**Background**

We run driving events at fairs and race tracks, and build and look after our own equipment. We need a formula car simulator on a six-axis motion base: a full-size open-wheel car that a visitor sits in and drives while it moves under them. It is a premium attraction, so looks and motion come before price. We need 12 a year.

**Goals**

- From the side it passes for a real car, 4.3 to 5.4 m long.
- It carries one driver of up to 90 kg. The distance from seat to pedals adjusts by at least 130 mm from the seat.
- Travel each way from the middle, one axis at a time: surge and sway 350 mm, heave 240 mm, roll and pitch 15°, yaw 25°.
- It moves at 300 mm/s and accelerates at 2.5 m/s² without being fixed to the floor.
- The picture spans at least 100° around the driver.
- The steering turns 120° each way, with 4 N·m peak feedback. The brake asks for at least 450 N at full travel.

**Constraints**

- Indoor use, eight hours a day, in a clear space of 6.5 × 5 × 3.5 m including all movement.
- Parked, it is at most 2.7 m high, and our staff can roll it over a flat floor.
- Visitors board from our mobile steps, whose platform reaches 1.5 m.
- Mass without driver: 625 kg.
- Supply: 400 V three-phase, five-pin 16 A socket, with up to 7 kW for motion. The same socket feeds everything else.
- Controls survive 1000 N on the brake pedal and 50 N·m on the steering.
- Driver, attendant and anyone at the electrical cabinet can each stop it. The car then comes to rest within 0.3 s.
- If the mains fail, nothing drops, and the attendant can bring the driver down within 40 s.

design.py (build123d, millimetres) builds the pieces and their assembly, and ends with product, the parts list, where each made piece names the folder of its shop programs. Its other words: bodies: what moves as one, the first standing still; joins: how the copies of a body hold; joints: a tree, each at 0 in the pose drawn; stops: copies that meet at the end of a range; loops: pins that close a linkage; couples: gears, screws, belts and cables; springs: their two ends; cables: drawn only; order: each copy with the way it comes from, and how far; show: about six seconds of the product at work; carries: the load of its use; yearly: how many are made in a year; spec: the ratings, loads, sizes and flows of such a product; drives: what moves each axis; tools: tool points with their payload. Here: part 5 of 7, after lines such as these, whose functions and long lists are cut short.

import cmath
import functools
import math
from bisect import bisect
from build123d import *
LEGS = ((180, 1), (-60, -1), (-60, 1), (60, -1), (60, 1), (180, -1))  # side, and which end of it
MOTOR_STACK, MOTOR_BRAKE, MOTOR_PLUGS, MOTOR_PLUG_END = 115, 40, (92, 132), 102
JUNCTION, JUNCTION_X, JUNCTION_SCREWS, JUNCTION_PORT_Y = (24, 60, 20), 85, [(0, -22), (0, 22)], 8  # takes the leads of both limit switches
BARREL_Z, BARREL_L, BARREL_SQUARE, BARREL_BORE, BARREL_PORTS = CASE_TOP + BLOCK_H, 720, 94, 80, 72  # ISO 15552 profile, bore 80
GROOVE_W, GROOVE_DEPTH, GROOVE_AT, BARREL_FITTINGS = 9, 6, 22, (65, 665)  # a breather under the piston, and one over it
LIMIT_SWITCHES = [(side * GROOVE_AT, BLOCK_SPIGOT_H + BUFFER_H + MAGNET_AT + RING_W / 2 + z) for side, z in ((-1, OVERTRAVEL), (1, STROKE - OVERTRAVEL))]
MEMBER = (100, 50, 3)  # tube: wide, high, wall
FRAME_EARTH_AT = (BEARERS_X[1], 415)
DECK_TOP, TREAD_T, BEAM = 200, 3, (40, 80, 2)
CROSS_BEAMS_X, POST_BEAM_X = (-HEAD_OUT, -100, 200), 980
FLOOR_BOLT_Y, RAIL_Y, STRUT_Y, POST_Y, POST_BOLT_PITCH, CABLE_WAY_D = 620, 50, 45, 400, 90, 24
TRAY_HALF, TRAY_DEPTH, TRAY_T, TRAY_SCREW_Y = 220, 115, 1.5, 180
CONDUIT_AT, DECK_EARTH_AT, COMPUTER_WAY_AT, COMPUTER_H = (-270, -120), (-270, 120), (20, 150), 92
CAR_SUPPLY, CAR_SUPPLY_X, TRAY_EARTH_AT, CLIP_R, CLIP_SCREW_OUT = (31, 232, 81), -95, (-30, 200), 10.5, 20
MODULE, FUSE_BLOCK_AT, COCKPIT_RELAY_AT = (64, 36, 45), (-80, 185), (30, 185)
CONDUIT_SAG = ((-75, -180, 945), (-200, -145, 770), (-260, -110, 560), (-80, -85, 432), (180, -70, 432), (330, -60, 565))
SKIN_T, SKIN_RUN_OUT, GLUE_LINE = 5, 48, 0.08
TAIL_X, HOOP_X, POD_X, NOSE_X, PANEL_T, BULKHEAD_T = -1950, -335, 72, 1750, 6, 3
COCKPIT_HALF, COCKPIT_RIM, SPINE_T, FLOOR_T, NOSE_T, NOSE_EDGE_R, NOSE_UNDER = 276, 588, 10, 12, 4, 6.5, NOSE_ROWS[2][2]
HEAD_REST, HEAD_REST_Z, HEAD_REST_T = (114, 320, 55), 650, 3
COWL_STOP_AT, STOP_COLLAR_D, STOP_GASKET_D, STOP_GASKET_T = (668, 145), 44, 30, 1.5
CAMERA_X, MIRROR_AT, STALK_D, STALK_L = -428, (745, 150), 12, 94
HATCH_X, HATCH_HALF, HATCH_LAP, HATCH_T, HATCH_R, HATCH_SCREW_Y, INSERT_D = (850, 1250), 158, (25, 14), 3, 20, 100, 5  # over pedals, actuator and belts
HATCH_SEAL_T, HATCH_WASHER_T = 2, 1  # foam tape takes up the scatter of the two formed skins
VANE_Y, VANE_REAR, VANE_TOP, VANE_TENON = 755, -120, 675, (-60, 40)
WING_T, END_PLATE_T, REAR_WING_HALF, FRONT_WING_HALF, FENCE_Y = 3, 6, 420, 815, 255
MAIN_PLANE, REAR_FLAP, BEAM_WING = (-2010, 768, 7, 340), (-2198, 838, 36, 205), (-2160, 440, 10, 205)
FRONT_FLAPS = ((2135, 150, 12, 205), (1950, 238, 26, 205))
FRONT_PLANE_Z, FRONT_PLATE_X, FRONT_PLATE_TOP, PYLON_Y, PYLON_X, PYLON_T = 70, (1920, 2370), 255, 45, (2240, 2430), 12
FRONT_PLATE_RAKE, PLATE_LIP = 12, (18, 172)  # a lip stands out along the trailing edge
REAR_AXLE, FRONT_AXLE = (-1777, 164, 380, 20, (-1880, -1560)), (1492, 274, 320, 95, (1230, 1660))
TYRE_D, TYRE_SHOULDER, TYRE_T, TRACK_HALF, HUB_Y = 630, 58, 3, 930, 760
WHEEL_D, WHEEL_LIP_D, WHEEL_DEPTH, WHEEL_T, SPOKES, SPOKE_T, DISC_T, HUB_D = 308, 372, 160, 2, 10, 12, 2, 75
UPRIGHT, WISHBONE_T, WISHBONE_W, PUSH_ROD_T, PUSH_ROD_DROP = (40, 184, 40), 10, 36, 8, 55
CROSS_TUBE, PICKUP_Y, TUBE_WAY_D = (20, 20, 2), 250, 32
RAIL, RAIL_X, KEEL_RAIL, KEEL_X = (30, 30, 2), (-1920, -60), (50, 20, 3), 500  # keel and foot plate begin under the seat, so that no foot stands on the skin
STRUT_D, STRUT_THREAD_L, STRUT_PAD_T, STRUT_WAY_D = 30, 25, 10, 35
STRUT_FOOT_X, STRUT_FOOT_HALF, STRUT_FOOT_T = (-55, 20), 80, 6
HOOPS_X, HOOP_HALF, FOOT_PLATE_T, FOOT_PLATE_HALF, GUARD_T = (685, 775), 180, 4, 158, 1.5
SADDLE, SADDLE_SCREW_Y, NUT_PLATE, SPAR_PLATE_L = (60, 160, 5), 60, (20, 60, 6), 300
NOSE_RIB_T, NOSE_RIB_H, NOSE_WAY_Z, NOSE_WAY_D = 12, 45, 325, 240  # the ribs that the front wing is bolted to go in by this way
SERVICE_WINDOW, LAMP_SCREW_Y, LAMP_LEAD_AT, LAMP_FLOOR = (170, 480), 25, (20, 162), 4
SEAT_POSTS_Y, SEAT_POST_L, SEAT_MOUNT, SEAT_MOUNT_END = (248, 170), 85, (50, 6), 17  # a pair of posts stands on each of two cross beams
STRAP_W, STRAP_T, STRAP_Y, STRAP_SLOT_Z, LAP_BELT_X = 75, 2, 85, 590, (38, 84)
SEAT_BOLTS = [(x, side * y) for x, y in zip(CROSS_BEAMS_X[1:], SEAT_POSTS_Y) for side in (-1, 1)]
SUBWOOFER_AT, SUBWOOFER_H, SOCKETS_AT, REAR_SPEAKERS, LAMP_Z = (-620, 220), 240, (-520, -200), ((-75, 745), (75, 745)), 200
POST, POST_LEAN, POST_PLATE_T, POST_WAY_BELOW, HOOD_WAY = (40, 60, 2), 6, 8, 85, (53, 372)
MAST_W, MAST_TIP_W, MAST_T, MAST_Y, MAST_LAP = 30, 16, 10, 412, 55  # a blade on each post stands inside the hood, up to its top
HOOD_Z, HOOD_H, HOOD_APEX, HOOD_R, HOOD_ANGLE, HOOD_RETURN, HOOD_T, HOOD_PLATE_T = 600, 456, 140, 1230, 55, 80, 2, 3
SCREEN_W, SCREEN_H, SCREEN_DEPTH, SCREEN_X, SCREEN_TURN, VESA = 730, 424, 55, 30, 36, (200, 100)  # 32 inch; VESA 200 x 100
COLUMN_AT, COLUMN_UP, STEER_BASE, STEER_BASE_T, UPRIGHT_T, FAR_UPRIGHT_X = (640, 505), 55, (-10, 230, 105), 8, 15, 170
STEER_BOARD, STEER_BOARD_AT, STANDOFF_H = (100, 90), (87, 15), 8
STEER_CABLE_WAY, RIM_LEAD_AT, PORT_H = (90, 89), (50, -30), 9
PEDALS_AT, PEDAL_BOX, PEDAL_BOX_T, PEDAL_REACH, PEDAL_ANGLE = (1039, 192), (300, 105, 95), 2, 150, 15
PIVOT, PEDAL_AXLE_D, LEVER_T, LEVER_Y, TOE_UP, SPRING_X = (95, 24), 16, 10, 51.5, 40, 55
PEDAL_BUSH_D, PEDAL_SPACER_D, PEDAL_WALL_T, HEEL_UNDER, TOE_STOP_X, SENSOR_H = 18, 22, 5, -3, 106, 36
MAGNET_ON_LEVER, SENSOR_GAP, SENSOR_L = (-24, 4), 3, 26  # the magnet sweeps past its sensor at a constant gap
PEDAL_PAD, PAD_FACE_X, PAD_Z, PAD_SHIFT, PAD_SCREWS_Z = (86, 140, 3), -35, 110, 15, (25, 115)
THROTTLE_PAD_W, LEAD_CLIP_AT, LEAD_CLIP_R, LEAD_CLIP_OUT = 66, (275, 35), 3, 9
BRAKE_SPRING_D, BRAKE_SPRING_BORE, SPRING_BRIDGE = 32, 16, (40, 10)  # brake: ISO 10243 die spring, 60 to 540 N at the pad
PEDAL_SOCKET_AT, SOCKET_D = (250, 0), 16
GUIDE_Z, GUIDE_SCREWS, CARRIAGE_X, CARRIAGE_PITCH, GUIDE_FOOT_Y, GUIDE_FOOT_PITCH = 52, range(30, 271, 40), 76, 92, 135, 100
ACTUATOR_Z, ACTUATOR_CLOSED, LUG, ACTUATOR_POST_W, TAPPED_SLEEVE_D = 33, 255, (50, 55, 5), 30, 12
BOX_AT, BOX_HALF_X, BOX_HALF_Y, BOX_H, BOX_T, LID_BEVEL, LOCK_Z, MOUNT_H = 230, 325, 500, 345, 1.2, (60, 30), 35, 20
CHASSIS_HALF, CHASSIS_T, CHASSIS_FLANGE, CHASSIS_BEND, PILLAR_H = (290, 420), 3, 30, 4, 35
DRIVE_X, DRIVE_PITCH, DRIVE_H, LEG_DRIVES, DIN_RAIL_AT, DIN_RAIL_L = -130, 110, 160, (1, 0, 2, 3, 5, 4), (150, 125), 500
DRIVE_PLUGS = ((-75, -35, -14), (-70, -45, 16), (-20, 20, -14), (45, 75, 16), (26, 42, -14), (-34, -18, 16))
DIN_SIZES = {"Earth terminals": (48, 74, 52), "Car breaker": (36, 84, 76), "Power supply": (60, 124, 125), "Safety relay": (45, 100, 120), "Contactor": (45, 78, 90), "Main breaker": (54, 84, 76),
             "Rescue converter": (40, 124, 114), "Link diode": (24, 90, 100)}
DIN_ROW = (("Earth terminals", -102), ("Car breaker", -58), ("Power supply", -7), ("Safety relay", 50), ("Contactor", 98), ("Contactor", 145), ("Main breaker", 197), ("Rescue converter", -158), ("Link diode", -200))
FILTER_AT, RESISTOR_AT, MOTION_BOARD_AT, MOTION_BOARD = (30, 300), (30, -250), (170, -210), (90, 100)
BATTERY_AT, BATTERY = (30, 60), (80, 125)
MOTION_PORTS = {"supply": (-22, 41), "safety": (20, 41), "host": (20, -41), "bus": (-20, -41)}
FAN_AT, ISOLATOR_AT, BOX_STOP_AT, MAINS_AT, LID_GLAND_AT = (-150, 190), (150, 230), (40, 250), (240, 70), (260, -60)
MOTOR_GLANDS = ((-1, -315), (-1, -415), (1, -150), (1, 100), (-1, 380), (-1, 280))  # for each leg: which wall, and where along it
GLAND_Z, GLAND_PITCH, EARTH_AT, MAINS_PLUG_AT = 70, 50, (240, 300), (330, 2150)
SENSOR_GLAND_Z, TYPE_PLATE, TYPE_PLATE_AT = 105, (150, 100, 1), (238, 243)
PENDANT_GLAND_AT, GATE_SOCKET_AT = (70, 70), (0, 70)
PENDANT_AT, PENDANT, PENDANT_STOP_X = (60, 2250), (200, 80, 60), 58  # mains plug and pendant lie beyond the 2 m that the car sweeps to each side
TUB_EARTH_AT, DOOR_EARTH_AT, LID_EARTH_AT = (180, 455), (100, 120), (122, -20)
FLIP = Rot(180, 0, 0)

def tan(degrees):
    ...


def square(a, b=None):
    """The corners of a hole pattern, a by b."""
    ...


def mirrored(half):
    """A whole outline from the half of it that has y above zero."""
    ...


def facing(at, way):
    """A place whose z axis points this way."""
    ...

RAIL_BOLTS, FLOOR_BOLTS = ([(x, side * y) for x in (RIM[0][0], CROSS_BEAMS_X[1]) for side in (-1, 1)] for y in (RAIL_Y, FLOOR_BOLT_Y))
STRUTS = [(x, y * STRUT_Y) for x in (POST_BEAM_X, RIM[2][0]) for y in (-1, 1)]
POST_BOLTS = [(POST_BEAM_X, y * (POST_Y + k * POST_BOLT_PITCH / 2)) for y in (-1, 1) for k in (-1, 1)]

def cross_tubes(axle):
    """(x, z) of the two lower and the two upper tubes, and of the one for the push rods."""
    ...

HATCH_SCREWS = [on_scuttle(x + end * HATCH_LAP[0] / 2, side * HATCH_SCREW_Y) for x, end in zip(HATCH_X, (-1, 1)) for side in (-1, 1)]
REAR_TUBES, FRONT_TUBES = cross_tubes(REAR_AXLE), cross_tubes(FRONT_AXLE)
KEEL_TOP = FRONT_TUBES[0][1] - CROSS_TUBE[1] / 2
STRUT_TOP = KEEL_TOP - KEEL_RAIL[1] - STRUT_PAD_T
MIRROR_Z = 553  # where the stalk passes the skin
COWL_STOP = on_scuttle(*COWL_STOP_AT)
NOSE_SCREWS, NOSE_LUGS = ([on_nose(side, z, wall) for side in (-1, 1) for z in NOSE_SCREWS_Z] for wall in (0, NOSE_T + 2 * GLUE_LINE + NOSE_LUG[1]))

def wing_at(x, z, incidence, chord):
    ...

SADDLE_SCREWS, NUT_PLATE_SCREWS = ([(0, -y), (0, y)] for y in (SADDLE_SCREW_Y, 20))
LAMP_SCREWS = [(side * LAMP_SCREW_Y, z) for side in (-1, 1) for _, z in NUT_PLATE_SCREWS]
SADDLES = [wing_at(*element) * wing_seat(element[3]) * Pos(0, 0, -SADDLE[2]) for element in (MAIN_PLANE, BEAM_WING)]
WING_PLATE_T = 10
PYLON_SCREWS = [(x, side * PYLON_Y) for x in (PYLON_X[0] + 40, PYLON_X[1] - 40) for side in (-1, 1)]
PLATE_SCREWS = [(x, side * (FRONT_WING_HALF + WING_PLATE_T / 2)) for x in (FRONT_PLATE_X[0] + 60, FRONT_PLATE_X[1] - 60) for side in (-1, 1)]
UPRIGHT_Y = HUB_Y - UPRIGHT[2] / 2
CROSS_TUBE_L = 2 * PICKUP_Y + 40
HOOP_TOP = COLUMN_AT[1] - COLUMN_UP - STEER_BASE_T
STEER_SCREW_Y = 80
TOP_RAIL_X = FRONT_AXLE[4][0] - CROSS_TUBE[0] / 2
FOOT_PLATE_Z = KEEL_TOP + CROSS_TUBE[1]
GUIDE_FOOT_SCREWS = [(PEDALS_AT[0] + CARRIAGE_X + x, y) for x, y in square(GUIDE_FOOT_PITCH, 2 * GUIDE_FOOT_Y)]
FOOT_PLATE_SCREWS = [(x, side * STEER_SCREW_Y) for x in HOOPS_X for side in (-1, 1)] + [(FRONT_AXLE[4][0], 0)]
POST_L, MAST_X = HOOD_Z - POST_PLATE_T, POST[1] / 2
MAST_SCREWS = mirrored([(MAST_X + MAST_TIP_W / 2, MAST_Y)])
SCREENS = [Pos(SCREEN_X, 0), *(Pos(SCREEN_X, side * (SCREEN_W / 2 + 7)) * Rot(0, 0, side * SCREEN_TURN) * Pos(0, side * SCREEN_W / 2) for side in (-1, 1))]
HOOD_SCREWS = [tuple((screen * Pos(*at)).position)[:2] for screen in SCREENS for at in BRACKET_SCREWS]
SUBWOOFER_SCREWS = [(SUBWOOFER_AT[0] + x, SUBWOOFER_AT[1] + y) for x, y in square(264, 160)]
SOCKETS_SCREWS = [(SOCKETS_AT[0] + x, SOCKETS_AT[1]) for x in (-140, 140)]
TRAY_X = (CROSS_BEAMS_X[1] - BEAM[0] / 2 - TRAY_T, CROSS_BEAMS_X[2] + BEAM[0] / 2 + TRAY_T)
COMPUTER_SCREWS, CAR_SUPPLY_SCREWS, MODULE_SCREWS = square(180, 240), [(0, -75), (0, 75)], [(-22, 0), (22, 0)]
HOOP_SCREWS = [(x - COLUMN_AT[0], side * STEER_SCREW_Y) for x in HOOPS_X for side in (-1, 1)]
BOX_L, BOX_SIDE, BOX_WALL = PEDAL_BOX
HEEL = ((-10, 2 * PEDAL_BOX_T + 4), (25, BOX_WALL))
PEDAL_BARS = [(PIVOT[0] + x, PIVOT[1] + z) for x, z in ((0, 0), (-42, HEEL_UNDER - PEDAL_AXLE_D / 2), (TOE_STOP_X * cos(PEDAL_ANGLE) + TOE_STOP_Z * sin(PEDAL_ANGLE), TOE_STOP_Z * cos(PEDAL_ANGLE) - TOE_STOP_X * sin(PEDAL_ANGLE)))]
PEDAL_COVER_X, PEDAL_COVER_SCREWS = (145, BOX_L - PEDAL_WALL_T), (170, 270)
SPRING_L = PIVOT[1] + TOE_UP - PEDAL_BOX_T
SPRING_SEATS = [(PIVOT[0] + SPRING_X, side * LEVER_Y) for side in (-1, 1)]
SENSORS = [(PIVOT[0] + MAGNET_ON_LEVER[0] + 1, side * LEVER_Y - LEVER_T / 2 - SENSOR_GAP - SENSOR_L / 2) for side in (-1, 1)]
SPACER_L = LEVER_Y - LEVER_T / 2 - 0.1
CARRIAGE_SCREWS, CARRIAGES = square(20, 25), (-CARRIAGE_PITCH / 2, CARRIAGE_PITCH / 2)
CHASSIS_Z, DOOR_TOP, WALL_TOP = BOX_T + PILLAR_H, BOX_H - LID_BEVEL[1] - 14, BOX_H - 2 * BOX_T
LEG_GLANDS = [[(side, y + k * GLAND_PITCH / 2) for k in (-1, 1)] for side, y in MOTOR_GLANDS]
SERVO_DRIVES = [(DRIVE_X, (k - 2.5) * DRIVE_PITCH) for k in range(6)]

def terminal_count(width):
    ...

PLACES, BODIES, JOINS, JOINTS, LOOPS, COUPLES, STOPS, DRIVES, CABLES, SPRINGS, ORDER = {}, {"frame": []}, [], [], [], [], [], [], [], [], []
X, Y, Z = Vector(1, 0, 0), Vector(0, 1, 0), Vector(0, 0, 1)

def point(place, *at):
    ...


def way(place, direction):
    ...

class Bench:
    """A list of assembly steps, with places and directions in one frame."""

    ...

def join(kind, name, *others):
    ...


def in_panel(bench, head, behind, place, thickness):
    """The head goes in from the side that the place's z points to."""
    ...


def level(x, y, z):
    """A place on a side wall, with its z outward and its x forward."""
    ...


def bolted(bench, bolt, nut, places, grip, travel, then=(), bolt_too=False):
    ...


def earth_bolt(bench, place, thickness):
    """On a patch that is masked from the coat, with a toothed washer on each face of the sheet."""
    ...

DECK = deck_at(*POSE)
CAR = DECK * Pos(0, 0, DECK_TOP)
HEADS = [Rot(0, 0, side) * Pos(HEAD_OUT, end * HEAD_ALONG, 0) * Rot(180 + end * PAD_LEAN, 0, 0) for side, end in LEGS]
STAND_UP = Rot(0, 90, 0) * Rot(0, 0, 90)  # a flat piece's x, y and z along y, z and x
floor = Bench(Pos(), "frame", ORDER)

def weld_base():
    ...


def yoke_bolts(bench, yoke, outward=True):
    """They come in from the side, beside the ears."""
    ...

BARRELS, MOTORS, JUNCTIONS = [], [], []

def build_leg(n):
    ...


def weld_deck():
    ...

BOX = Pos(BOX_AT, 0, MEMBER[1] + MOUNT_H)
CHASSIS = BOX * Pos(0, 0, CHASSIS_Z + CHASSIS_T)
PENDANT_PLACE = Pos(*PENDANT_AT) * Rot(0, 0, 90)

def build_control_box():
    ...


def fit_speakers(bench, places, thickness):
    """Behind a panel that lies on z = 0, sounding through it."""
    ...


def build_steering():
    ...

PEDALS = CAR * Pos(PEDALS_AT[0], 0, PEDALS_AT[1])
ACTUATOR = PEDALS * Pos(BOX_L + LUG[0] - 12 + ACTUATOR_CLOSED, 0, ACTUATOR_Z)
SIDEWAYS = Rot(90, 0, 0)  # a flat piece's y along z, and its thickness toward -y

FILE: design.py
def build_pedals():
    box = Bench(PEDALS, "pedal box")
    case = box.put("Pedal box")
    slope = math.degrees(math.atan2(HEEL[1][1] - HEEL[0][1], HEEL[1][0] - HEEL[0][0]))
    wall = box.put("Pedal wall", Pos(BOX_L - PEDAL_WALL_T, 0, 0) * STAND_UP, X)
    join("weld", case, wall, box.put("Heel plate", Pos(HEEL[0][0], 0, HEEL[0][1]) * Rot(0, -slope, 0), -X))
    join("weld", wall, box.put("Actuator lug", Pos(BOX_L + LUG[0] - 12, LUG[2] / 2, ACTUATOR_Z) * SIDEWAYS * Rot(0, 0, 180), X))
    join("weld", case, box.put("Spring bridge", Pos(SPRING_SEATS[0][0], 0, -SPRING_BRIDGE[1]), -Z))
    bolted(box, "Spring seat bolt", "Middle nut", [Pos(*at, -SPRING_BRIDGE[1]) * FLIP for at in SPRING_SEATS], SPRING_BRIDGE[1] + PEDAL_BOX_T, 30)
    box.step(box.fit("Pedal sensor", *((x, y, PEDAL_BOX_T) for x, y in SENSORS)))
    box.each("Board screw", [Pos(x, y + k * 9) * FLIP for x, y in SENSORS for k in (-1, 1)], 15)
    studs = [level(x, side * (BOX_SIDE - PEDAL_BOX_T), BOX_WALL - 9) for x in PEDAL_COVER_SCREWS for side in (-1, 1)]
    join("press", case, *box.each("Cover stud", studs, 20, -1))
    along = lambda x, z: Pos(x, BOX_SIDE - PEDAL_BOX_T, z) * SIDEWAYS
    rest, end = box.step(box.fit("Pedal axle", *(along(*at) for at in PEDAL_BARS[1:])))
    springs = [box.put(piece, Pos(*at, PEDAL_BOX_T)) for piece, at in zip(("Pedal spring", "Brake spring"), SPRING_SEATS)]
    row = Bench(PEDALS, "pedal box")
    row.put("Pedal axle", along(*PIVOT))
    for side, name, spring, seat in zip((-1, 1), ("throttle", "brake pedal"), springs, SPRING_SEATS):
        pedal = row.on(PEDALS * Pos(PIVOT[0], side * LEVER_Y, PIVOT[1]), name)
        spacer = lambda y: row.put("Pedal spacer", Pos(PIVOT[0], side * y + SPACER_L / 2, PIVOT[1]) * SIDEWAYS, Y * side, 130)
        spacer(SPACER_L / 2)
        lever = pedal.put("Pedal lever", Pos(0, LEVER_T / 2, 0) * SIDEWAYS, Y * side, 80)
        join("press", pedal.put("Pedal bush", Pos(0, LEVER_T / 2, 0) * SIDEWAYS, Y * side, 80), lever)
        spacer(BOX_SIDE - PEDAL_BOX_T - SPACER_L / 2)
        join("glue", pedal.put("Pedal magnet", facing((MAGNET_ON_LEVER[0], 3 - LEVER_T / 2, MAGNET_ON_LEVER[1]), -Y), -Y, 15), lever)
        pedal.put("Pedal pad" if side > 0 else "Throttle pad", Pos(PAD_FACE_X - PEDAL_PAD[2] * (side > 0), 0, PAD_Z) * Rot(0, 0, 90 - 90 * side) * STAND_UP, -X, 20)
        pedal.each("Panel screw", [facing((PAD_FACE_X - PEDAL_PAD[2], 0, PAD_Z + z), -X) for z in PAD_SCREWS_Z], 20)
        pedal.joint(name, "hinge", "pedal box", (0, 0, 0), Y, range=[0, PEDAL_ANGLE])
        STOPS.extend({"joint": name, "at": at, "between": [lever, bar]} for at, bar in ((0, rest), (PEDAL_ANGLE, end)))
        SPRINGS.append({"copy": spring, "from": ["pedal box", point(PEDALS, *seat, PEDAL_BOX_T)], "to": [name, point(PEDALS, *seat, PEDAL_BOX_T + SPRING_L)]})
    box.take("pedals", row, Z, 120)
    box.each("Axle screw", [facing((x, side * BOX_SIDE, z), Y * side) for x, z in PEDAL_BARS for side in (-1, 1)], 25)
    cover, socket = Bench(PEDALS, "pedal box"), Pos(*PEDAL_SOCKET_AT, BOX_WALL + 2 * PEDAL_BOX_T)
    cover.put("Pedal cover")
    in_panel(cover, "Panel socket", "Socket nut", socket, PEDAL_BOX_T)
    for x, y in mirrored([LEAD_CLIP_AT]):
        clip = cover.on(PEDALS * Pos(x, y, BOX_WALL + PEDAL_BOX_T) * Rot(0, 0, 90))
        clip.put("Lead clip", Pos(0, -LEAD_CLIP_OUT), -Z, 30)
        bolted(clip, "Clip screw", "Clip nut", [(0, 0, PEDAL_BOX_T)], PEDAL_BOX_T + 2, 20)
    box.take("pedal cover", cover, Z, 40)
    box.each("Wing nut", [stud * Pos(0, 0, 2 * PEDAL_BOX_T) for stud in studs], 20)
    for side in (-1, 1):
        rail = box.on(PEDALS * Location(Plane((0, side * BOX_SIDE, GUIDE_Z), x_dir=X, z_dir=Y * side)))
        fixed = rail.on(rail.frame * Pos(CARRIAGE_X, 0, 0), "deck")
        rail.put("Guide rail", Pos(), Z, 30)
        rail.each("Rail screw", [(x, 0, 5.5) for x in GUIDE_SCREWS], 25)
        for at in CARRIAGES[::-1]:
            fixed.put("Guide carriage", Pos(at, 0, 0), -X, CARRIAGE_X + at + 40)
        fixed.on(PEDALS * Pos(CARRIAGE_X, 0, 0) * Rot(0, 0, 90 - 90 * side)).put("Guide foot", Pos(), Y, 30)
        fixed.each("Rail screw", [(at + x, y, 19) for at in CARRIAGES for x, y in CARRIAGE_SCREWS], 40)
    return box


# ---- Car
def cross_tube_at(tubes):
    """The last one is turned, to take its bolts from the front."""
    return [Pos(x, -CROSS_TUBE_L / 2, z) * Rot(0, 0, 90) * Rot(90 * (k == 4), 0, 0) for k, (x, z) in enumerate(tubes)]


def weld_sleeves(bench, name, place, length, *across_car):
    """Into a cross or hoop tube, so far from its middle."""
    for y in across_car:
        join("weld", bench.on(bench.frame * place).put("Tube sleeve", Pos(length / 2 + y, 0, -CROSS_TUBE[1] / 2), Z, 30), name)


def weld_rear_subframe():
    frame = Bench(CAR, "deck")
    mount = frame.put("Wing mount", Pos(0, SPINE_T / 2, 0) * SIDEWAYS)
    tubes = frame.step(frame.fit("Cross tube", *cross_tube_at(REAR_TUBES)), Y, 320)
    join("weld", mount, *tubes, *(frame.put("Saddle", place) for place in SADDLES))
    for name, place in zip(tubes, cross_tube_at(REAR_TUBES)):
        weld_sleeves(frame, name, place, CROSS_TUBE_L, -PICKUP_Y, PICKUP_Y)
    for side in (-1, 1):
        rail = frame.put("Floor rail", Pos(RAIL_X[0], side * RAIL_Y, FLOOR_T + RAIL[1] / 2), -Z)
        join("weld", rail, *tubes[:2], *frame.each("Rail sleeve", [(x, y, FLOOR_T) for x, y in RAIL_BOLTS if y * side > 0], 40))
    return frame


def weld_front_subframe():
    frame, half = Bench(CAR, "deck"), CROSS_TUBE[1] / 2
    keels = frame.step(frame.fit("Keel rail", *((KEEL_X, side * STRUT_Y, KEEL_TOP - KEEL_RAIL[1] / 2) for side in (-1, 1))))
    for x in sorted({x for x, y in STRUTS}):
        join("weld", frame.put("Strut pad", Pos(x, 0, STRUT_TOP), -Z), *keels)
    for x in sorted({x for x, y in GUIDE_FOOT_SCREWS}):
        bearer_name = frame.put("Pedal tube", Pos(x, -FOOT_PLATE_HALF, KEEL_TOP + half) * Rot(0, 0, 90))
        join("weld", bearer_name, *keels, *frame.each("Tapped sleeve", [(x, side * GUIDE_FOOT_Y, KEEL_TOP) for side in (-1, 1)], 30))
    places = cross_tube_at(FRONT_TUBES)
    hoops = [("Hoop tube", "Tall post", x, [Pos(x, -HOOP_HALF, z) * Rot(0, 0, 90) for z in (KEEL_TOP + half, HOOP_TOP - half)], HOOP_HALF - half) for x in HOOPS_X]
    hoops += [("Cross tube", "Short post", x, places[k:4:2], y) for k, (x, y) in enumerate(zip(FRONT_AXLE[4], (HOOP_HALF - half, 100)))]
    lows, highs = [], []
    for piece, post, x, (low, high), y in hoops:
        bolts = (2 * HOOP_HALF, -STEER_SCREW_Y, STEER_SCREW_Y) if x in HOOPS_X else (CROSS_TUBE_L, -PICKUP_Y, PICKUP_Y, *[0] * (x == FRONT_AXLE[4][0]))
        lows.append(frame.put(piece, low))
        weld_sleeves(frame, lows[-1], low, *bolts)
        posts = frame.step(frame.fit(post, *(Pos(x, side * y, FOOT_PLATE_Z) * Rot(0, -90, 0) for side in (-1, 1))))
        highs.append(frame.put(piece, high))
        weld_sleeves(frame, highs[-1], high, *bolts)
        join("weld", lows[-1], *keels, *posts)
        join("weld", highs[-1], *posts)
    join("weld", frame.on(ACTUATOR).put("Actuator post", Pos(0, LUG[2] / 2, 0) * SIDEWAYS, -X, 80), lows[-1], highs[-1])
    tops = frame.step(frame.fit("Top rail", *((TOP_RAIL_X, side * 60, FRONT_TUBES[2][1] + half + RAIL[1] / 2) for side in (-1, 1))))
    highs.append(frame.put("Cross tube", places[4]))
    weld_sleeves(frame, highs[-1], places[4], CROSS_TUBE_L, -PICKUP_Y, PICKUP_Y)
    for top in highs[2:]:
        join("weld", top, *tops)
    bulkhead = frame.put("Nose bulkhead", Pos(NOSE_X, 0, 0) * STAND_UP, X)
    join("weld", bulkhead, *keels, *tops)
    for lug in NOSE_LUGS:
        join("weld", bulkhead, frame.on(CAR * lug).put("Nose lug", Pos(), X, 30))
    return frame


def build_nose():
    nose = Bench(CAR, "deck")
    plane = nose.put("Front plane", Pos(0, 0, FRONT_PLANE_Z - FLOOR_T))
    standing = lambda piece, y, thickness: nose.put(piece, Pos(0, y + thickness / 2, 0) * SIDEWAYS)
    pylons = [standing("Wing pylon", side * PYLON_Y, PYLON_T) for side in (-1, 1)]
    for side in (-1, 1):
        fence = standing("Flap fence", side * (FENCE_Y - END_PLATE_T / 2), END_PLATE_T)
        flaps = [nose.put("Front flap", Pos(0, side * (FRONT_WING_HALF + FENCE_Y) / 2, 0) * wing_at(*flap)) for flap in FRONT_FLAPS]
        join("glue", fence, plane, *flaps)
        end = standing("Front end plate", side * (FRONT_WING_HALF + WING_PLATE_T / 2), WING_PLATE_T)
        heel = Pos(FRONT_PLATE_X[0] + FRONT_PLATE_RAKE, side * (FRONT_WING_HALF + WING_PLATE_T + PLATE_LIP[0] / 2), FRONT_PLANE_Z)
        rake = math.degrees(math.atan(FRONT_PLATE_RAKE / (FRONT_PLATE_TOP - FRONT_PLANE_Z)))
        join("glue", end, *flaps, nose.put("Plate lip", heel * Rot(0, -rake, 0) * STAND_UP, Y * side))
    nose.each("Wing screw", [Pos(x, y, FRONT_PLANE_Z - FLOOR_T) * FLIP for x, y in PLATE_SCREWS], 45)
    join("glue", plane, *pylons)
    shell = Bench(CAR, "deck")
    cone = shell.put("Nose")
    for piece, (x, _) in zip(("Front nose rib", "Rear nose rib"), PYLON_SCREWS[::-2]):
        moves = (X * (NOSE_X + 90 - x), Z * (NOSE_WAY_Z - NOSE_UNDER - NOSE_RIB_H + 10), X * -200)
        join("glue", cone, shell.put(piece, Pos(x - NOSE_RIB_T / 2, 0, 0) * STAND_UP, path=[way(CAR, move) for move in moves]))
    nose.take("nose cone", shell)
    for piece, z in (("Wide washer", 0), ("Pylon bolt", 1.6)):
        nose.each(piece, [Pos(x, y, FRONT_PLANE_Z - FLOOR_T - z) * FLIP for x, y in PYLON_SCREWS], 110)
    return nose


def build_front():
    """The tub with all that it holds."""
    front = Bench(CAR, "deck")
    front.take("front subframe", weld_front_subframe())
    bulkhead = "Nose bulkhead-1"
    front.put("Foot plate", Pos(0, 0, FOOT_PLATE_Z), -X, 700)
    bolted(front, "Plate screw", "Small nut", [(x, y, FOOT_PLATE_Z + FOOT_PLATE_T) for x, y in FOOT_PLATE_SCREWS], FOOT_PLATE_T + CROSS_TUBE[1], 40)
    front.steps.append({"group": "pedal unit", "steps": build_pedals().steps})
    front.step(["@pedal unit"], path=[way(CAR, X * -180), way(CAR, Z * 500)])
    front.each("Foot screw", [(x, y, FOOT_PLATE_Z + FOOT_PLATE_T + 3) for x, y in GUIDE_FOOT_SCREWS], 25)
    case = front.on(ACTUATOR * Rot(0, -90, 0))
    motor = case.fit("Actuator case") + case.on(case.frame, "pedal box").fit("Actuator rod")
    front.step(motor, path=[way(CAR, move) for move in (Z * 80, X * -30, Y * 300)])
    for body, z in (("deck", 0), ("pedal box", ACTUATOR_CLOSED)):
        bolted(case.on(case.frame, body), "Tube screw", "Small nut", [facing((0, 9, z), Y)], 18, 40)
    front.on(PEDALS, "pedal box").joint("pedal reach", "slide", "deck", (CARRIAGE_X, 0, GUIDE_Z), -X, range=[0, PEDAL_REACH])
    DRIVES.append({"joint": "pedal reach", "by": motor, "rated": 1500, "peak": 1500, "speed": 6, "brake": True})
    STOPS.extend({"joint": "pedal reach", "at": at, "between": motor} for at in (0, PEDAL_REACH))
    front.put("Lead guard", Pos(), -X, 400)
    front.take("steering unit", build_steering(), Z, 120)
    front.each("Tube screw", [Pos(x + COLUMN_AT[0], y, HOOP_TOP - CROSS_TUBE[1] - GUARD_T) * FLIP for x, y in HOOP_SCREWS], 40, then=[X * -500])
    x, z = FRONT_TUBES[2]
    front.put("Speaker", Location(Plane((x - 30, 0, z + CROSS_TUBE[1] / 2 + 30), x_dir=-Y, z_dir=-X)))
    front.each("Tube screw", [Pos(x, 0, z - CROSS_TUBE[1] / 2) * FLIP], 40, then=[X * 60, Y * 400])
    front.on(PEDALS, "pedal box").each("Pedal plug", [(*PEDAL_SOCKET_AT, BOX_WALL + 2 * PEDAL_BOX_T + 2)], 15, then=[Y * 400])
    left = Bench(CAR, "deck")
    halves = [left.put("Left tub")]
    laps = [left.put(piece, in_place="poured") for piece in ("Floor lap", "Cowl lap", "Scuttle lap")]
    packers = [left.put(piece, path=[way(CAR, Z * 15), way(CAR, Y * -200)]) for piece in ("Rear packer", "Front packer")]
    stop = Location(Plane(COWL_STOP[0], x_dir=COWL_STOP[1].cross(X), z_dir=COWL_STOP[1]))
    left.each("Stop collar", [stop], 20)
    left.each("Stop gasket", [stop * Pos(0, 0, -SKIN_T) * FLIP], 20)
    in_panel(left, "Stop button", "Contact block", stop * Pos(0, 0, STOP_GASKET_T), SKIN_T + 2 * STOP_GASKET_T)
    front.take("left tub", left, Y, 400)
    halves.append(front.put("Right tub", Pos(), -Y, 400))
    for name in (bulkhead, *laps, *packers):
        join("glue", name, *halves)
    for name in packers:
        join("glue", name, "Keel rail-1", "Keel rail-2")
    join("glue", *halves)
    for at, up in HATCH_SCREWS:
        join("press", halves[at.Y < 0], *front.each("Hatch insert", [facing(at, up)], 15))
    join("glue", front.put("Hatch seal", Pos(), Z, 60), *halves)
    front.put("Scuttle hatch", Pos(), Z, 60)
    for piece, z in (("Hatch washer", 0), ("Hatch screw", HATCH_WASHER_T)):
        front.each(piece, [facing(at + up * (HATCH_SEAL_T + HATCH_T + z), up) for at, up in HATCH_SCREWS], 15)
    for half, side in zip(halves, (1, -1)):
        at = Pos(MIRROR_AT[0], side * MIRROR_AT[1], MIRROR_Z)
        join("glue", front.put("Mirror stalk", at, Z, 60), half, front.put("Mirror", at, Z, 60))
    front.take("nose", build_nose(), X, 100)
    for piece, z in (("Nose washer", 0), ("Nose screw", 2)):
        front.each(piece, [screw * Pos(0, 0, z) for screw in NOSE_SCREWS], 25)
    front.each("Strut stud", [(x, y, STRUT_TOP + STRUT_PAD_T) for x, y in STRUTS], 150, -1)
    front.each("Strut", [(x, y, STRUT_FOOT_T) for x, y in STRUTS], 150, -1)
    return front, halves


def build_rear_wing():
    wing = Bench(CAR, "deck")
    left = wing.put("Rear end plate", Pos(0, REAR_WING_HALF + END_PLATE_T, 0) * SIDEWAYS)
    elements = [wing.put(piece, wing_at(*element), -Y) for piece, element in (("Main plane", MAIN_PLANE), ("Rear flap", REAR_FLAP), ("Rear flap", BEAM_WING))]
    for element, saddle in zip(elements[::2], SADDLES):
        join("glue", wing.put("Spar plate", saddle * Pos(0, 0, SADDLE[2] + WING_T), -Y, 600), element)
    for plate_name in (left, wing.put("Rear end plate", Pos(0, -REAR_WING_HALF, 0) * SIDEWAYS, -Y)):
        join("glue", plate_name, *elements)
    return wing

def fit_corner(car, axle, end, side):
    x, z, _, spacer, _ = axle
    tubes, half = cross_tubes(axle), CROSS_TUBE[1] / 2
    seats = [tubes[k][1] + half for k in (0, 2)]
    turned_over = lambda up: Pos(x, 0, up + WISHBONE_T * (side < 0)) * Rot(90 - 90 * side, 0, 0)
    car.put(f"{end} wishbone", turned_over(seats[0]), Y * side)
    car.put("Upright", Pos(x, side * UPRIGHT_Y, z), Y * side)
    face = x + UPRIGHT[0] / 2
    car.put(f"{end} push rod", Pos(face + PUSH_ROD_T * (side < 0), 0, 0) * Rot(0, 0, 90 - 90 * side) * STAND_UP, Z, 400)
    car.each("Push rod bolt", [facing((face + PUSH_ROD_T, side * UPRIGHT_Y, z - PUSH_ROD_DROP), X)], 30)
    bolted(car, "Wishbone bolt", "Small nut", [facing((face, side * PICKUP_Y, tubes[4][1]), -X)], CROSS_TUBE[0] + PUSH_ROD_T, 45, [Z * 400], True)
    car.put("Top wishbone" if axle is FRONT_AXLE else f"{end} wishbone", turned_over(seats[1]), Z, 400)
    car.each("Upright bolt", [Pos(x, side * UPRIGHT_Y, seats[0]) * FLIP, Pos(x, side * UPRIGHT_Y, seats[1] + WISHBONE_T)], 35)
    for level in (tubes[:2], tubes[2:4]):
        bolted(car, "Wishbone bolt", "Small nut", [(at, side * PICKUP_Y, up + half + WISHBONE_T) for at, up in level], CROSS_TUBE[1] + WISHBONE_T, 45, [Y * side * 700])

    hub = car.on(CAR * Location(Plane((x, side * HUB_Y, z), x_dir=X, z_dir=Y * side)))
    spokes = WHEEL_T + spacer + DISC_T
    hub.each(f"{end} stud", [(0, 0, spokes + SPOKE_T + 31)], 60)
    wheel = Bench(hub.frame, "deck")
    rim, band = wheel.put("Wheel rim"), wheel.put("Tyre band", in_place="wound")
    join("glue", band, rim, wheel.put(f"{end} tyre", Pos(), -Z, 250))
    hub.take(f"{end.lower()} wheel {'left' if side > 0 else 'right'}", wheel, Z, 420)
    for piece, at in ((f"{end} hub", WHEEL_T), ("Brake disc", WHEEL_T + spacer), ("Spoke plate", spokes), ("Hub cone", spokes + SPOKE_T), ("Wheel nut", spokes + SPOKE_T + 10)):
        hub.put(piece, Pos(0, 0, at), Z, 220)


HOOD = CAR * Pos(POST_BEAM_X, 0, POST_PLATE_T) * Rot(0, -POST_LEAN, 0) * Pos(0, 0, HOOD_Z)
SCREEN_PLACES = [HOOD * screen * Pos(0, 0, HOOD_H / 2) for screen in SCREENS]


def build_screens():
    hood = Bench(HOOD, "deck")
    bottom = hood.put("Hood bottom")
    join("weld", hood.put("Hood back", Pos(0, 0, HOOD_PLATE_T)), bottom, hood.put("Hood top", Pos(0, 0, HOOD_H - HOOD_PLATE_T)))
    for side in (-1, 1):
        post = Bench(HOOD * Pos(0, side * POST_Y, 0), "deck")
        foot = post.on(CAR).put("Post plate", Pos(POST_BEAM_X, side * POST_Y))
        stem, head = post.put("Screen post", Pos(0, 0, -HOOD_Z) * Rot(0, -90, 0)), post.put("Post head", Pos(0, 0, -POST_PLATE_T))
        join("weld", stem, foot, head)
        join("weld", post.on(HOOD).put("Hood mast", Pos(MAST_X, side * MAST_Y + MAST_T / 2, 0) * SIDEWAYS, X), stem, head)
        post.each("Tube grommet", [facing((POST[1] / 2, 0, -POST_WAY_BELOW), -X)], 15, -1)
        hood.each("Grommet", [(HOOD_WAY[0], side * HOOD_WAY[1])], 15, -1)
        hood.take(f"post {'left' if side > 0 else 'right'}", post, -Z, HOOD_H + 30)
    bolted(hood, "Hood bolt", "Large nut", [(0, y, HOOD_PLATE_T) for _, y in POST_BOLTS], HOOD_PLATE_T + POST_PLATE_T, 40)
    for piece, z in (("Wide washer", 0), ("Mast screw", 1.6)):
        hood.each(piece, [(x, y, HOOD_H + z) for x, y in MAST_SCREWS], 25)
    for k, place in enumerate(SCREEN_PLACES):
        screen = Bench(place, "deck")
        screen.step(screen.fit("Screen") + screen.fit("Screen glass"))
        screen.put("Screen bracket", Pos(), X, 30)
        screen.each("Axle screw", [facing((SCREEN_DEPTH + 2, y, z), X) for y, z in square(*VESA)], 45)
        hood.on(place).take(f"screen {k + 1}", screen, -X, 300)
    hood.each("Sheet screw", [place for x, y in HOOD_SCREWS for place in (Pos(x, y) * FLIP, Pos(x, y, HOOD_H))], 25)
    return hood


def build_car():
    car, under = floor.on(CAR, "deck"), -TREAD_T - BEAM[1]
    floors = [car.put("Floor", place) for place in (Pos(), Pos(0, 0, FLOOR_T) * FLIP)]
    car.take("rear subframe", weld_rear_subframe())
    bolted(car, "Rail bolt", "Large nut", [(x, y, FLOOR_T + RAIL[1]) for x, y in RAIL_BOLTS], FLOOR_T + RAIL[1] - under, 160)
    car.put("Subwoofer", Pos(*SUBWOOFER_AT, FLOOR_T))
    car.put("Socket strip", Pos(*SOCKETS_AT, FLOOR_T))
    car.each("Tread screw", [(x, y, FLOOR_T + 3) for x, y in SUBWOOFER_SCREWS + SOCKETS_SCREWS], 260)

    tail = Bench(CAR * Pos(TAIL_X, 0, 0) * STAND_UP * Rot(0, 180, 0), "deck")
    tail_plate = tail.put("Tail plate")
    join("glue", tail_plate, *tail.each("Nut plate", [(side * LAMP_SCREW_Y, LAMP_Z, -NUT_PLATE[2]) for side in (-1, 1)], 20, -1))
    car.take("tail", tail, -X, 300)
    wall = Bench(CAR * Pos(HOOP_X, 0, 0) * STAND_UP, "deck")
    hoop = wall.put("Roll hoop")
    fit_speakers(wall, REAR_SPEAKERS, PANEL_T)
    car.take("roll hoop", wall)
    mouths = []
    for side in (1, -1):
        mouth = Bench(CAR * Pos(POD_X + PANEL_T * (side < 0), 0, 0) * Rot(0, 0, 90 - 90 * side) * STAND_UP, "deck")
        mouths.append(mouth.put("Pod mouth"))
        join("glue", mouth.put("Inlet screen", Pos(0, 0, -2 if side > 0 else PANEL_T), Z * -side), mouths[-1])
        car.take(f"pod mouth {len(mouths)}", mouth)
    join("glue", hoop, car.on(wall.frame).put("Air intake", Pos(0, 0, PANEL_T)), car.on(wall.frame).put("Head rest", Pos(0, HEAD_REST_Z, PANEL_T)))
    car.each("Strut foot", [(x, 0) for x, y in STRUTS if y > 0], 30)
    front, tubs = build_front()
    car.take("front", front, X, 1500)
    car.each("Post bolt", [Pos(x, y, under) * FLIP for x, y in STRUTS], 120)
    spine = car.put("Spine", Pos(0, SPINE_T / 2, 0) * SIDEWAYS, Y, 500)
    join("glue", spine, hoop, car.put("Camera pod", Pos(CAMERA_X, 0, 960), Z, 60))
    for side, hand, board, mouth, tub in zip((1, -1), ("Left", "Right"), floors, mouths, tubs):
        shell = Bench(CAR, "deck")
        cover, lap = shell.put(f"{hand} engine cover"), shell.put(f"{hand} pod lap", in_place="poured")
        car.take(f"{hand.lower()} engine cover", shell, Y * side, 800)
        pod = car.put(f"{hand} side pod", Pos(), Y * side, 800)
        bolts = [(x, y) for x, y in FLOOR_BOLTS if y * side > 0]
        car.each("Post bolt", [Pos(x, y, under) * FLIP for x, y in bolts], 130)
        for piece, z in (("Washer", FLOOR_T), ("Large nut", FLOOR_T + 2)):
            car.each(piece, [(x, y, z) for x, y in bolts], 30, then=[Y * side * 400])
        vane_name = car.put(f"{hand} vane", Pos(0, side * VANE_Y, 0))
        join("glue", cover, spine, tail_plate, hoop, pod)
        join("glue", board, cover, pod, mouth, tail_plate, hoop, vane_name)
        join("glue", mouth, pod, tub, vane_name)
        join("glue", lap, cover, pod)
    join("glue", car.put("Coaming", Pos(), Z, 300), hoop, *mouths, *tubs, "Left side pod-1", "Right side pod-1")
    car.each("Seat post", SEAT_BOLTS, 700)
    car.each("Strut bolt", [Pos(x, y, under) * FLIP for x, y in SEAT_BOLTS], 110)
    car.step(car.fit("Seat") + car.fit("Harness"), path=[way(CAR, move) for move in (Z * 18, X * 25, Z * 1000)])
    car.each("Seat bolt", [(x, y, SEAT_POST_L + SEAT_MOUNT[1] + STRAP_T * (x < 0)) for x, y in SEAT_BOLTS], 900)

    for axle, end in ((REAR_AXLE, "Rear"), (FRONT_AXLE, "Front")):
        for side in (-1, 1):
            fit_corner(car, axle, end, side)
    lamp = car.on(tail.frame * Pos(0, LAMP_Z, PANEL_T))
    lamp.put("Rear lamp", Pos(), Z, 300)
    lamp.each("Lamp screw", [(x, y, LAMP_FLOOR) for x, y in LAMP_SCREWS], 300)
    car.take("rear wing", build_rear_wing(), Z, 600)
    car.each("Saddle screw", [saddle * Pos(*at) * FLIP for saddle in SADDLES for at in SADDLE_SCREWS], 35, then=[X * -700])
    car.take("screens", build_screens(), Z, 800)
    bolted(car, "Post bolt", "Large nut", [(x, y, POST_PLATE_T) for x, y in POST_BOLTS], POST_PLATE_T + TREAD_T + BEAM[1], 120)

    tray = Bench(CAR * Pos(0, 0, under), "deck")
    tray.put("Computer tray")
    earth_bolt(tray, Pos(*TRAY_EARTH_AT, -TRAY_DEPTH) * FLIP, TRAY_T)
    tray.put("Computer", Pos(sum(TRAY_X) / 2, 0, TRAY_T - TRAY_DEPTH), Z, 200)
    tray.each("Panel screw", [Pos(sum(TRAY_X) / 2 + x, y, -TRAY_DEPTH) * FLIP for x, y in COMPUTER_SCREWS], 20)
    tray.put("Car supply", Pos(CAR_SUPPLY_X, 0, TRAY_T - TRAY_DEPTH), Z, 200)
    tray.each("Panel screw", [Pos(CAR_SUPPLY_X + x, y, -TRAY_DEPTH) * FLIP for x, y in CAR_SUPPLY_SCREWS], 20)
    for piece, at in (("Fuse block", FUSE_BLOCK_AT), ("Cockpit relay", COCKPIT_RELAY_AT)):
        tray.put(piece, Pos(*at, TRAY_T - TRAY_DEPTH), Z, 200)
        tray.each("Panel screw", [Pos(at[0] + x, at[1] + y, -TRAY_DEPTH) * FLIP for x, y in MODULE_SCREWS], 20)
    car.take("computer", tray, -Z, 100)
    car.each("Sheet screw", [facing((x, y * TRAY_SCREW_Y, under + BEAM[1] / 2), X * side) for x, side in zip(TRAY_X, (-1, 1)) for y in (-1, 1)], 25, then=[Z * -220])


# Every screw and stud that has no nylon-insert nut is set with a medium thread locker.
weld_base()
build_control_box()
for number in range(1, len(LEGS) + 1):
    build_leg(number)
floor.on(DECK).take("deck", weld_deck())
for head_place in HEADS:
    yoke_bolts(floor.on(DECK, "deck"), DECK * head_place)
build_car()


# ================================================================ Cables
GREY_LEAD, EARTH_LEAD, NEUTRAL_LEAD, RED_LEAD, SAFETY_LEAD, SAG = "#8c8f94 plastic", "#7fae3a plastic", "#2f62b5 plastic", "#b3202a plastic", "#e07a1c plastic", 400


def via(body, frame, *corners):
    """Corners of a cable's way, each (x, y, z) or (x, y, z, bend radius)."""
    return [(body, (frame * Pos(*corner[:3])).position, corner[3:]) for corner in corners]


def cable(d, corners, finish="black rubber"):
    runs = [b[1] - a[1] for a, b in zip(corners, corners[1:])]
    room = [run.length * (0.95 if k in (0, len(runs) - 1) else 0.49) for k, run in enumerate(runs)]
    through = [(*corners[0][:2], runs[0])]
    for k, (body, corner, radius) in enumerate(corners[1:-1]):
        a, b = runs[k].normalized(), runs[k + 1].normalized()
        back = min(max((*radius, 4 * d)[0] * tan(a.get_angle(b) / 2), 1), *room[k:k + 2])
        through += [(body, corner - a * back, a), (body, corner + b * back, b)]
    through.append((*corners[-1][:2], runs[-1]))
    CABLES.append({"d": d, "finish": finish, "through": [[body, [round(v, 1) for v in p], [round(v, 3) for v in run.normalized()]] for body, p, run in through]})


def terminal(unit, side, k):
    """Where a wire enters a device on the rail: on which shoulder, and at which of its terminals."""
    piece, along = DIN_ROW[unit]
    width, length, height = DIN_SIZES[piece]
    return DIN_RAIL_AT[0] + side * (length / 2 - 9), DIN_RAIL_AT[1] + along + width * ((k + 0.5) / terminal_count(width) - 0.5), height - 22


def drive_plug(drive, k):
    x0, x1, y = DRIVE_PLUGS[k]
    return SERVO_DRIVES[drive][0] + (x0 + x1) / 2, SERVO_DRIVES[drive][1] + y, DRIVE_H + 14


def port(at, ports, name):
    return at[0] + ports[name][0], at[1] + ports[name][1], STANDOFF_H + 1.6 + PORT_H


def arch(start, end, top, *between):
    """Corners from one upright terminal to another."""
    return [start, *((x, y, top) for x, y, *_ in (start, *between, end)), end]


def wire_legs():
    for n, (barrel, motor, junction, glands, drive) in enumerate(zip(BARRELS, MOTORS, JUNCTIONS, LEG_GLANDS, LEG_DRIVES)):
        body, tail = f"barrel {n + 1}", JUNCTION[1] / 2 + 48
        starts = [via(body, motor, (0, MOTOR_PLUG_END, plug), (0, MOTOR_PLUG_END + 100 + 35 * k, plug, SAG)) for k, plug in enumerate(MOTOR_PLUGS)]
        starts.append(via(body, junction, (0, tail, JUNCTION[2] / 2), (0, tail + 180, JUNCTION[2] / 2, SAG)))
        for k, (d, loose, (side, y), up, plug) in enumerate(zip((11, 8, 5), starts, (*glands, MOTOR_GLANDS[n]), (GLAND_Z, GLAND_Z, SENSOR_GLAND_Z), (0, 1, 5))):
            hang, wall, z = loose[-1][1], BOX_AT + side * BOX_HALF_X, BOX.position.Z + up
            if side < 0:
                slack = [(hang.X + 20, hang.Y + math.copysign(20, y - hang.Y), d / 2, SAG), (wall - 290 + 30 * (k % 2), y, d / 2, SAG)]
            else:
                slack = [(wall + 370 + 25 * k, y / 3, 200, SAG), (wall + 340 + 25 * k, y * 0.8, d / 2, SAG), (wall + 200, y, d / 2, SAG)]
            x, top, socket = side * (BOX_HALF_X - 52 - 14 * k), DRIVE_H + 70 + 11 * (3 * (n % 2) + k), drive_plug(drive, plug)
            inside = [(x, y, z - CHASSIS.position.Z), (x, y, top), (*socket[:2], top), socket]
            cable(d, loose + via("frame", Pos(), *slack, (wall + side * 130, y, z, SAG)) + via("frame", CHASSIS, *inside))
        for x, z in LIMIT_SWITCHES:
            y, entry = GROOVE_DEPTH / 2 - BARREL_SQUARE / 2, math.copysign(JUNCTION_PORT_Y, x)
            cable(3, via(body, barrel, (x, y, z - 15), (x, y, 70), (x, -65, 40, 40)) + via(body, junction, (0, 65, 70), (0, entry, 70), (0, entry, JUNCTION[2] + PORT_H)))


def wire_box():
    wire = lambda d, corners, finish=GREY_LEAD: cable(d, via("frame", CHASSIS, *corners), finish)
    sink, back = CHASSIS_Z + CHASSIS_T, BOX_HALF_Y - 30
    (mx, mz), (ix, iz), (sx, sz), (fx, fz) = ((x, z - sink) for x, z in (MAINS_AT, ISOLATOR_AT, BOX_STOP_AT, FAN_AT))
    outside = via("frame", Pos(), (*MAINS_PLUG_AT, 36), (BOX_AT + mx, MAINS_PLUG_AT[1], 36, SAG), (BOX_AT + mx, MAINS_PLUG_AT[1] - 300, 6.5, SAG), (BOX_AT + mx, 800, 6.5, SAG), (BOX_AT + mx, 680, BOX.position.Z + mz + sink, SAG))
    cable(13, outside + via("frame", CHASSIS, (mx, back - 60, mz), (ix + 30, back - 60, mz + 50), (ix, back, mz + 70), (ix, back, iz - 28)))
    wire(3.5, [(mx, back, mz + 7), (mx + 25, back - 40, 100), (mx + 25, terminal(0, 1, 0)[1], 100), (*terminal(0, 1, 0)[:2], 100), terminal(0, 1, 0)], EARTH_LEAD)
    wire(3.5, arch(terminal(0, 1, 1), (*EARTH_AT, 13), 80, (EARTH_AT[0], terminal(0, 1, 1)[1])), EARTH_LEAD)
    wire(3.5, arch((*TUB_EARTH_AT, 16 - sink), terminal(0, 1, 0), 85, (220, 400), (220, terminal(0, 1, 0)[1])), EARTH_LEAD)
    cable(3.5, via("frame", BOX, (TUB_EARTH_AT[0] + 5, TUB_EARTH_AT[1], -3), (TUB_EARTH_AT[0] + 35, TUB_EARTH_AT[1], -6), (TUB_EARTH_AT[0] + 35, FRAME_EARTH_AT[1], -14)) + via("frame", Pos(), (FRAME_EARTH_AT[0] - 5, FRAME_EARTH_AT[1], MEMBER[1] + 4)), EARTH_LEAD)
    door_x, door_z = DOOR_EARTH_AT[0], DOOR_EARTH_AT[1] - sink
    wire(3.5, [(door_x, 16 - BOX_HALF_Y, door_z), (door_x, 60 - BOX_HALF_Y, door_z), (door_x, -380, 20, SAG), (door_x + 14, -290, 128, SAG), (door_x + 14, -20, 128), (*terminal(0, -1, 0)[:2], 128), terminal(0, -1, 0)], EARTH_LEAD)
    wire(3.5, [(*LID_EARTH_AT, BOX_H - sink - 16), (*LID_EARTH_AT, 260), (LID_EARTH_AT[0], -140, 200, SAG), (*terminal(0, -1, 1)[:2], 170), terminal(0, -1, 1)], EARTH_LEAD)
    wire(3.5, arch((LID_GLAND_AT[0] + 6, LID_GLAND_AT[1] + 3, BOX_H - sink - 10), terminal(0, 1, 1), 170), EARTH_LEAD)
    wire(3.5, [(mx, back, mz + 7), (mx + 32, back - 40, 165), (mx + 32, terminal(0, -1, 2)[1], 165), (*terminal(0, -1, 2)[:2], 165), terminal(0, -1, 2)], NEUTRAL_LEAD)
    for unit, top in ((1, 100), (2, 140)):
        wire(3.5, arch(terminal(0, -1, 2), terminal(unit, -1, 1), top), NEUTRAL_LEAD)
    wire(8, [(ix, back, iz + 28), (ix, back, iz + 70), (*terminal(6, 1, 1)[:2], iz + 70), terminal(6, 1, 1)])
    wire(8, arch(terminal(6, -1, 2), (FILTER_AT[0], FILTER_AT[1] + 70, 70), 125))
    wire(8, arch((FILTER_AT[0], FILTER_AT[1] - 70, 70), terminal(5, -1, 1), 125))
    wire(7, arch(terminal(5, 1, 2), terminal(4, 1, 0), 125))
    wire(8, arch(terminal(4, -1, 1), drive_plug(5, 2), 225, (-40, terminal(4, -1, 1)[1])))
    for k in range(5):
        wire(8, arch(drive_plug(k + 1, 2), drive_plug(k, 2), 215))
        wire(6, arch(drive_plug(k, 3), drive_plug(k + 1, 3), 205))
        wire(5, arch(drive_plug(k, 4), drive_plug(k + 1, 4), 197), SAFETY_LEAD)
    wire(5, arch(terminal(3, -1, 2), drive_plug(4, 4), 228), SAFETY_LEAD)
    battery = lambda along: (BATTERY_AT[0], BATTERY_AT[1] + along, BATTERY[1])
    wire(5, arch(terminal(2, -1, 3), battery(20), 150), RED_LEAD)
    wire(5, arch(battery(-70), terminal(7, -1, 2), 155), RED_LEAD)
    wire(5, arch(terminal(7, 1, 2), terminal(8, 1, 0), 135), RED_LEAD)
    wire(5, arch(terminal(8, -1, 0), drive_plug(2, 2), 228), RED_LEAD)
    wire(4, arch((RESISTOR_AT[0] + 25, RESISTOR_AT[1] + 75, 30), terminal(4, -1, 2), 178), SAFETY_LEAD)
    (px, pz), (gx, gz) = ((x, z - sink) for x, z in (PENDANT_GLAND_AT, GATE_SOCKET_AT))
    outside = via("frame", PENDANT_PLACE, (-PENDANT[0] / 2 - 24, 0, PENDANT[2] / 3), (-190, 0, PENDANT[2] / 3, SAG), (-300, 0, 5, SAG))
    outside += via("frame", Pos(), (BOX_AT + px, 1400, 5, SAG), (BOX_AT + px, 800, 5, SAG), (BOX_AT + px, 680, BOX.position.Z + pz + sink, SAG))
    cable(9, outside + via("frame", CHASSIS, (px, back - 30, pz), (px, back - 30, 195), (*terminal(3, -1, 1)[:2], 195), terminal(3, -1, 1)))
    wire(4, arch(terminal(3, -1, 1), terminal(7, -1, 0), 172), SAFETY_LEAD)
    wire(4, [(gx, BOX_HALF_Y - 10, gz), (gx, back - 20, gz), (gx, back - 20, 185), (*terminal(3, -1, 0)[:2], 185), terminal(3, -1, 0)], SAFETY_LEAD)
    wire(5, arch((RESISTOR_AT[0], RESISTOR_AT[1] + 75, 30), drive_plug(1, 2), 200), RED_LEAD)
    for unit, top in ((1, 160), (2, 150)):
        wire(5, arch(terminal(6, -1, 2 - unit), terminal(unit, -1, 0), top, (70 + 8 * unit, 200)))
    wire(5, arch(battery(-45), port(MOTION_BOARD_AT, MOTION_PORTS, "supply"), 165), RED_LEAD)
    wire(5, arch(battery(45), terminal(3, 1, 0), 170), RED_LEAD)
    wire(4, [terminal(2, -1, 3), (*terminal(2, -1, 3)[:2], 135), (-20, 190, 135), (-20, back + 15, fz - 45), (fx + 60, back + 15, fz - 45)], RED_LEAD)
    wire(5, arch(battery(70), drive_plug(4, 3), 215), RED_LEAD)
    wire(4, arch(terminal(3, 1, 1), terminal(4, 1, 2), 118))
    wire(4, arch(terminal(3, -1, 1), terminal(5, -1, 2), 140))
    wire(5, [terminal(3, -1, 0), (*terminal(3, -1, 0)[:2], sz), (sx, back - 90, sz), (sx, back - 16, sz)])
    wire(4, arch(terminal(3, 1, 0), port(MOTION_BOARD_AT, MOTION_PORTS, "safety"), 160))
    wire(6, arch(port(MOTION_BOARD_AT, MOTION_PORTS, "bus"), drive_plug(0, 3), 215))
    for d, dx, dy, end, top in ((8, 0, 5, terminal(1, 1, 1), 200), (5, -6, -4, terminal(3, -1, 0), 250), (4, -8, 3, terminal(3, 1, 2), 235), (6, 5, -5, port(MOTION_BOARD_AT, MOTION_PORTS, "host"), 180)):
        wire(d, arch((LID_GLAND_AT[0] + dx, LID_GLAND_AT[1] + dy, BOX_H - sink - 10), end, top))
    hanging = via("frame", Pos(), *((*corner, SAG) for corner in CONDUIT_SAG))
    cable(24, via("deck", CAR, (*CONDUIT_AT, 0), (*CONDUIT_AT, -380, SAG)) + hanging + via("frame", BOX, (*LID_GLAND_AT, BOX_H + 150), (*LID_GLAND_AT, BOX_H - 5)), "black plastic")
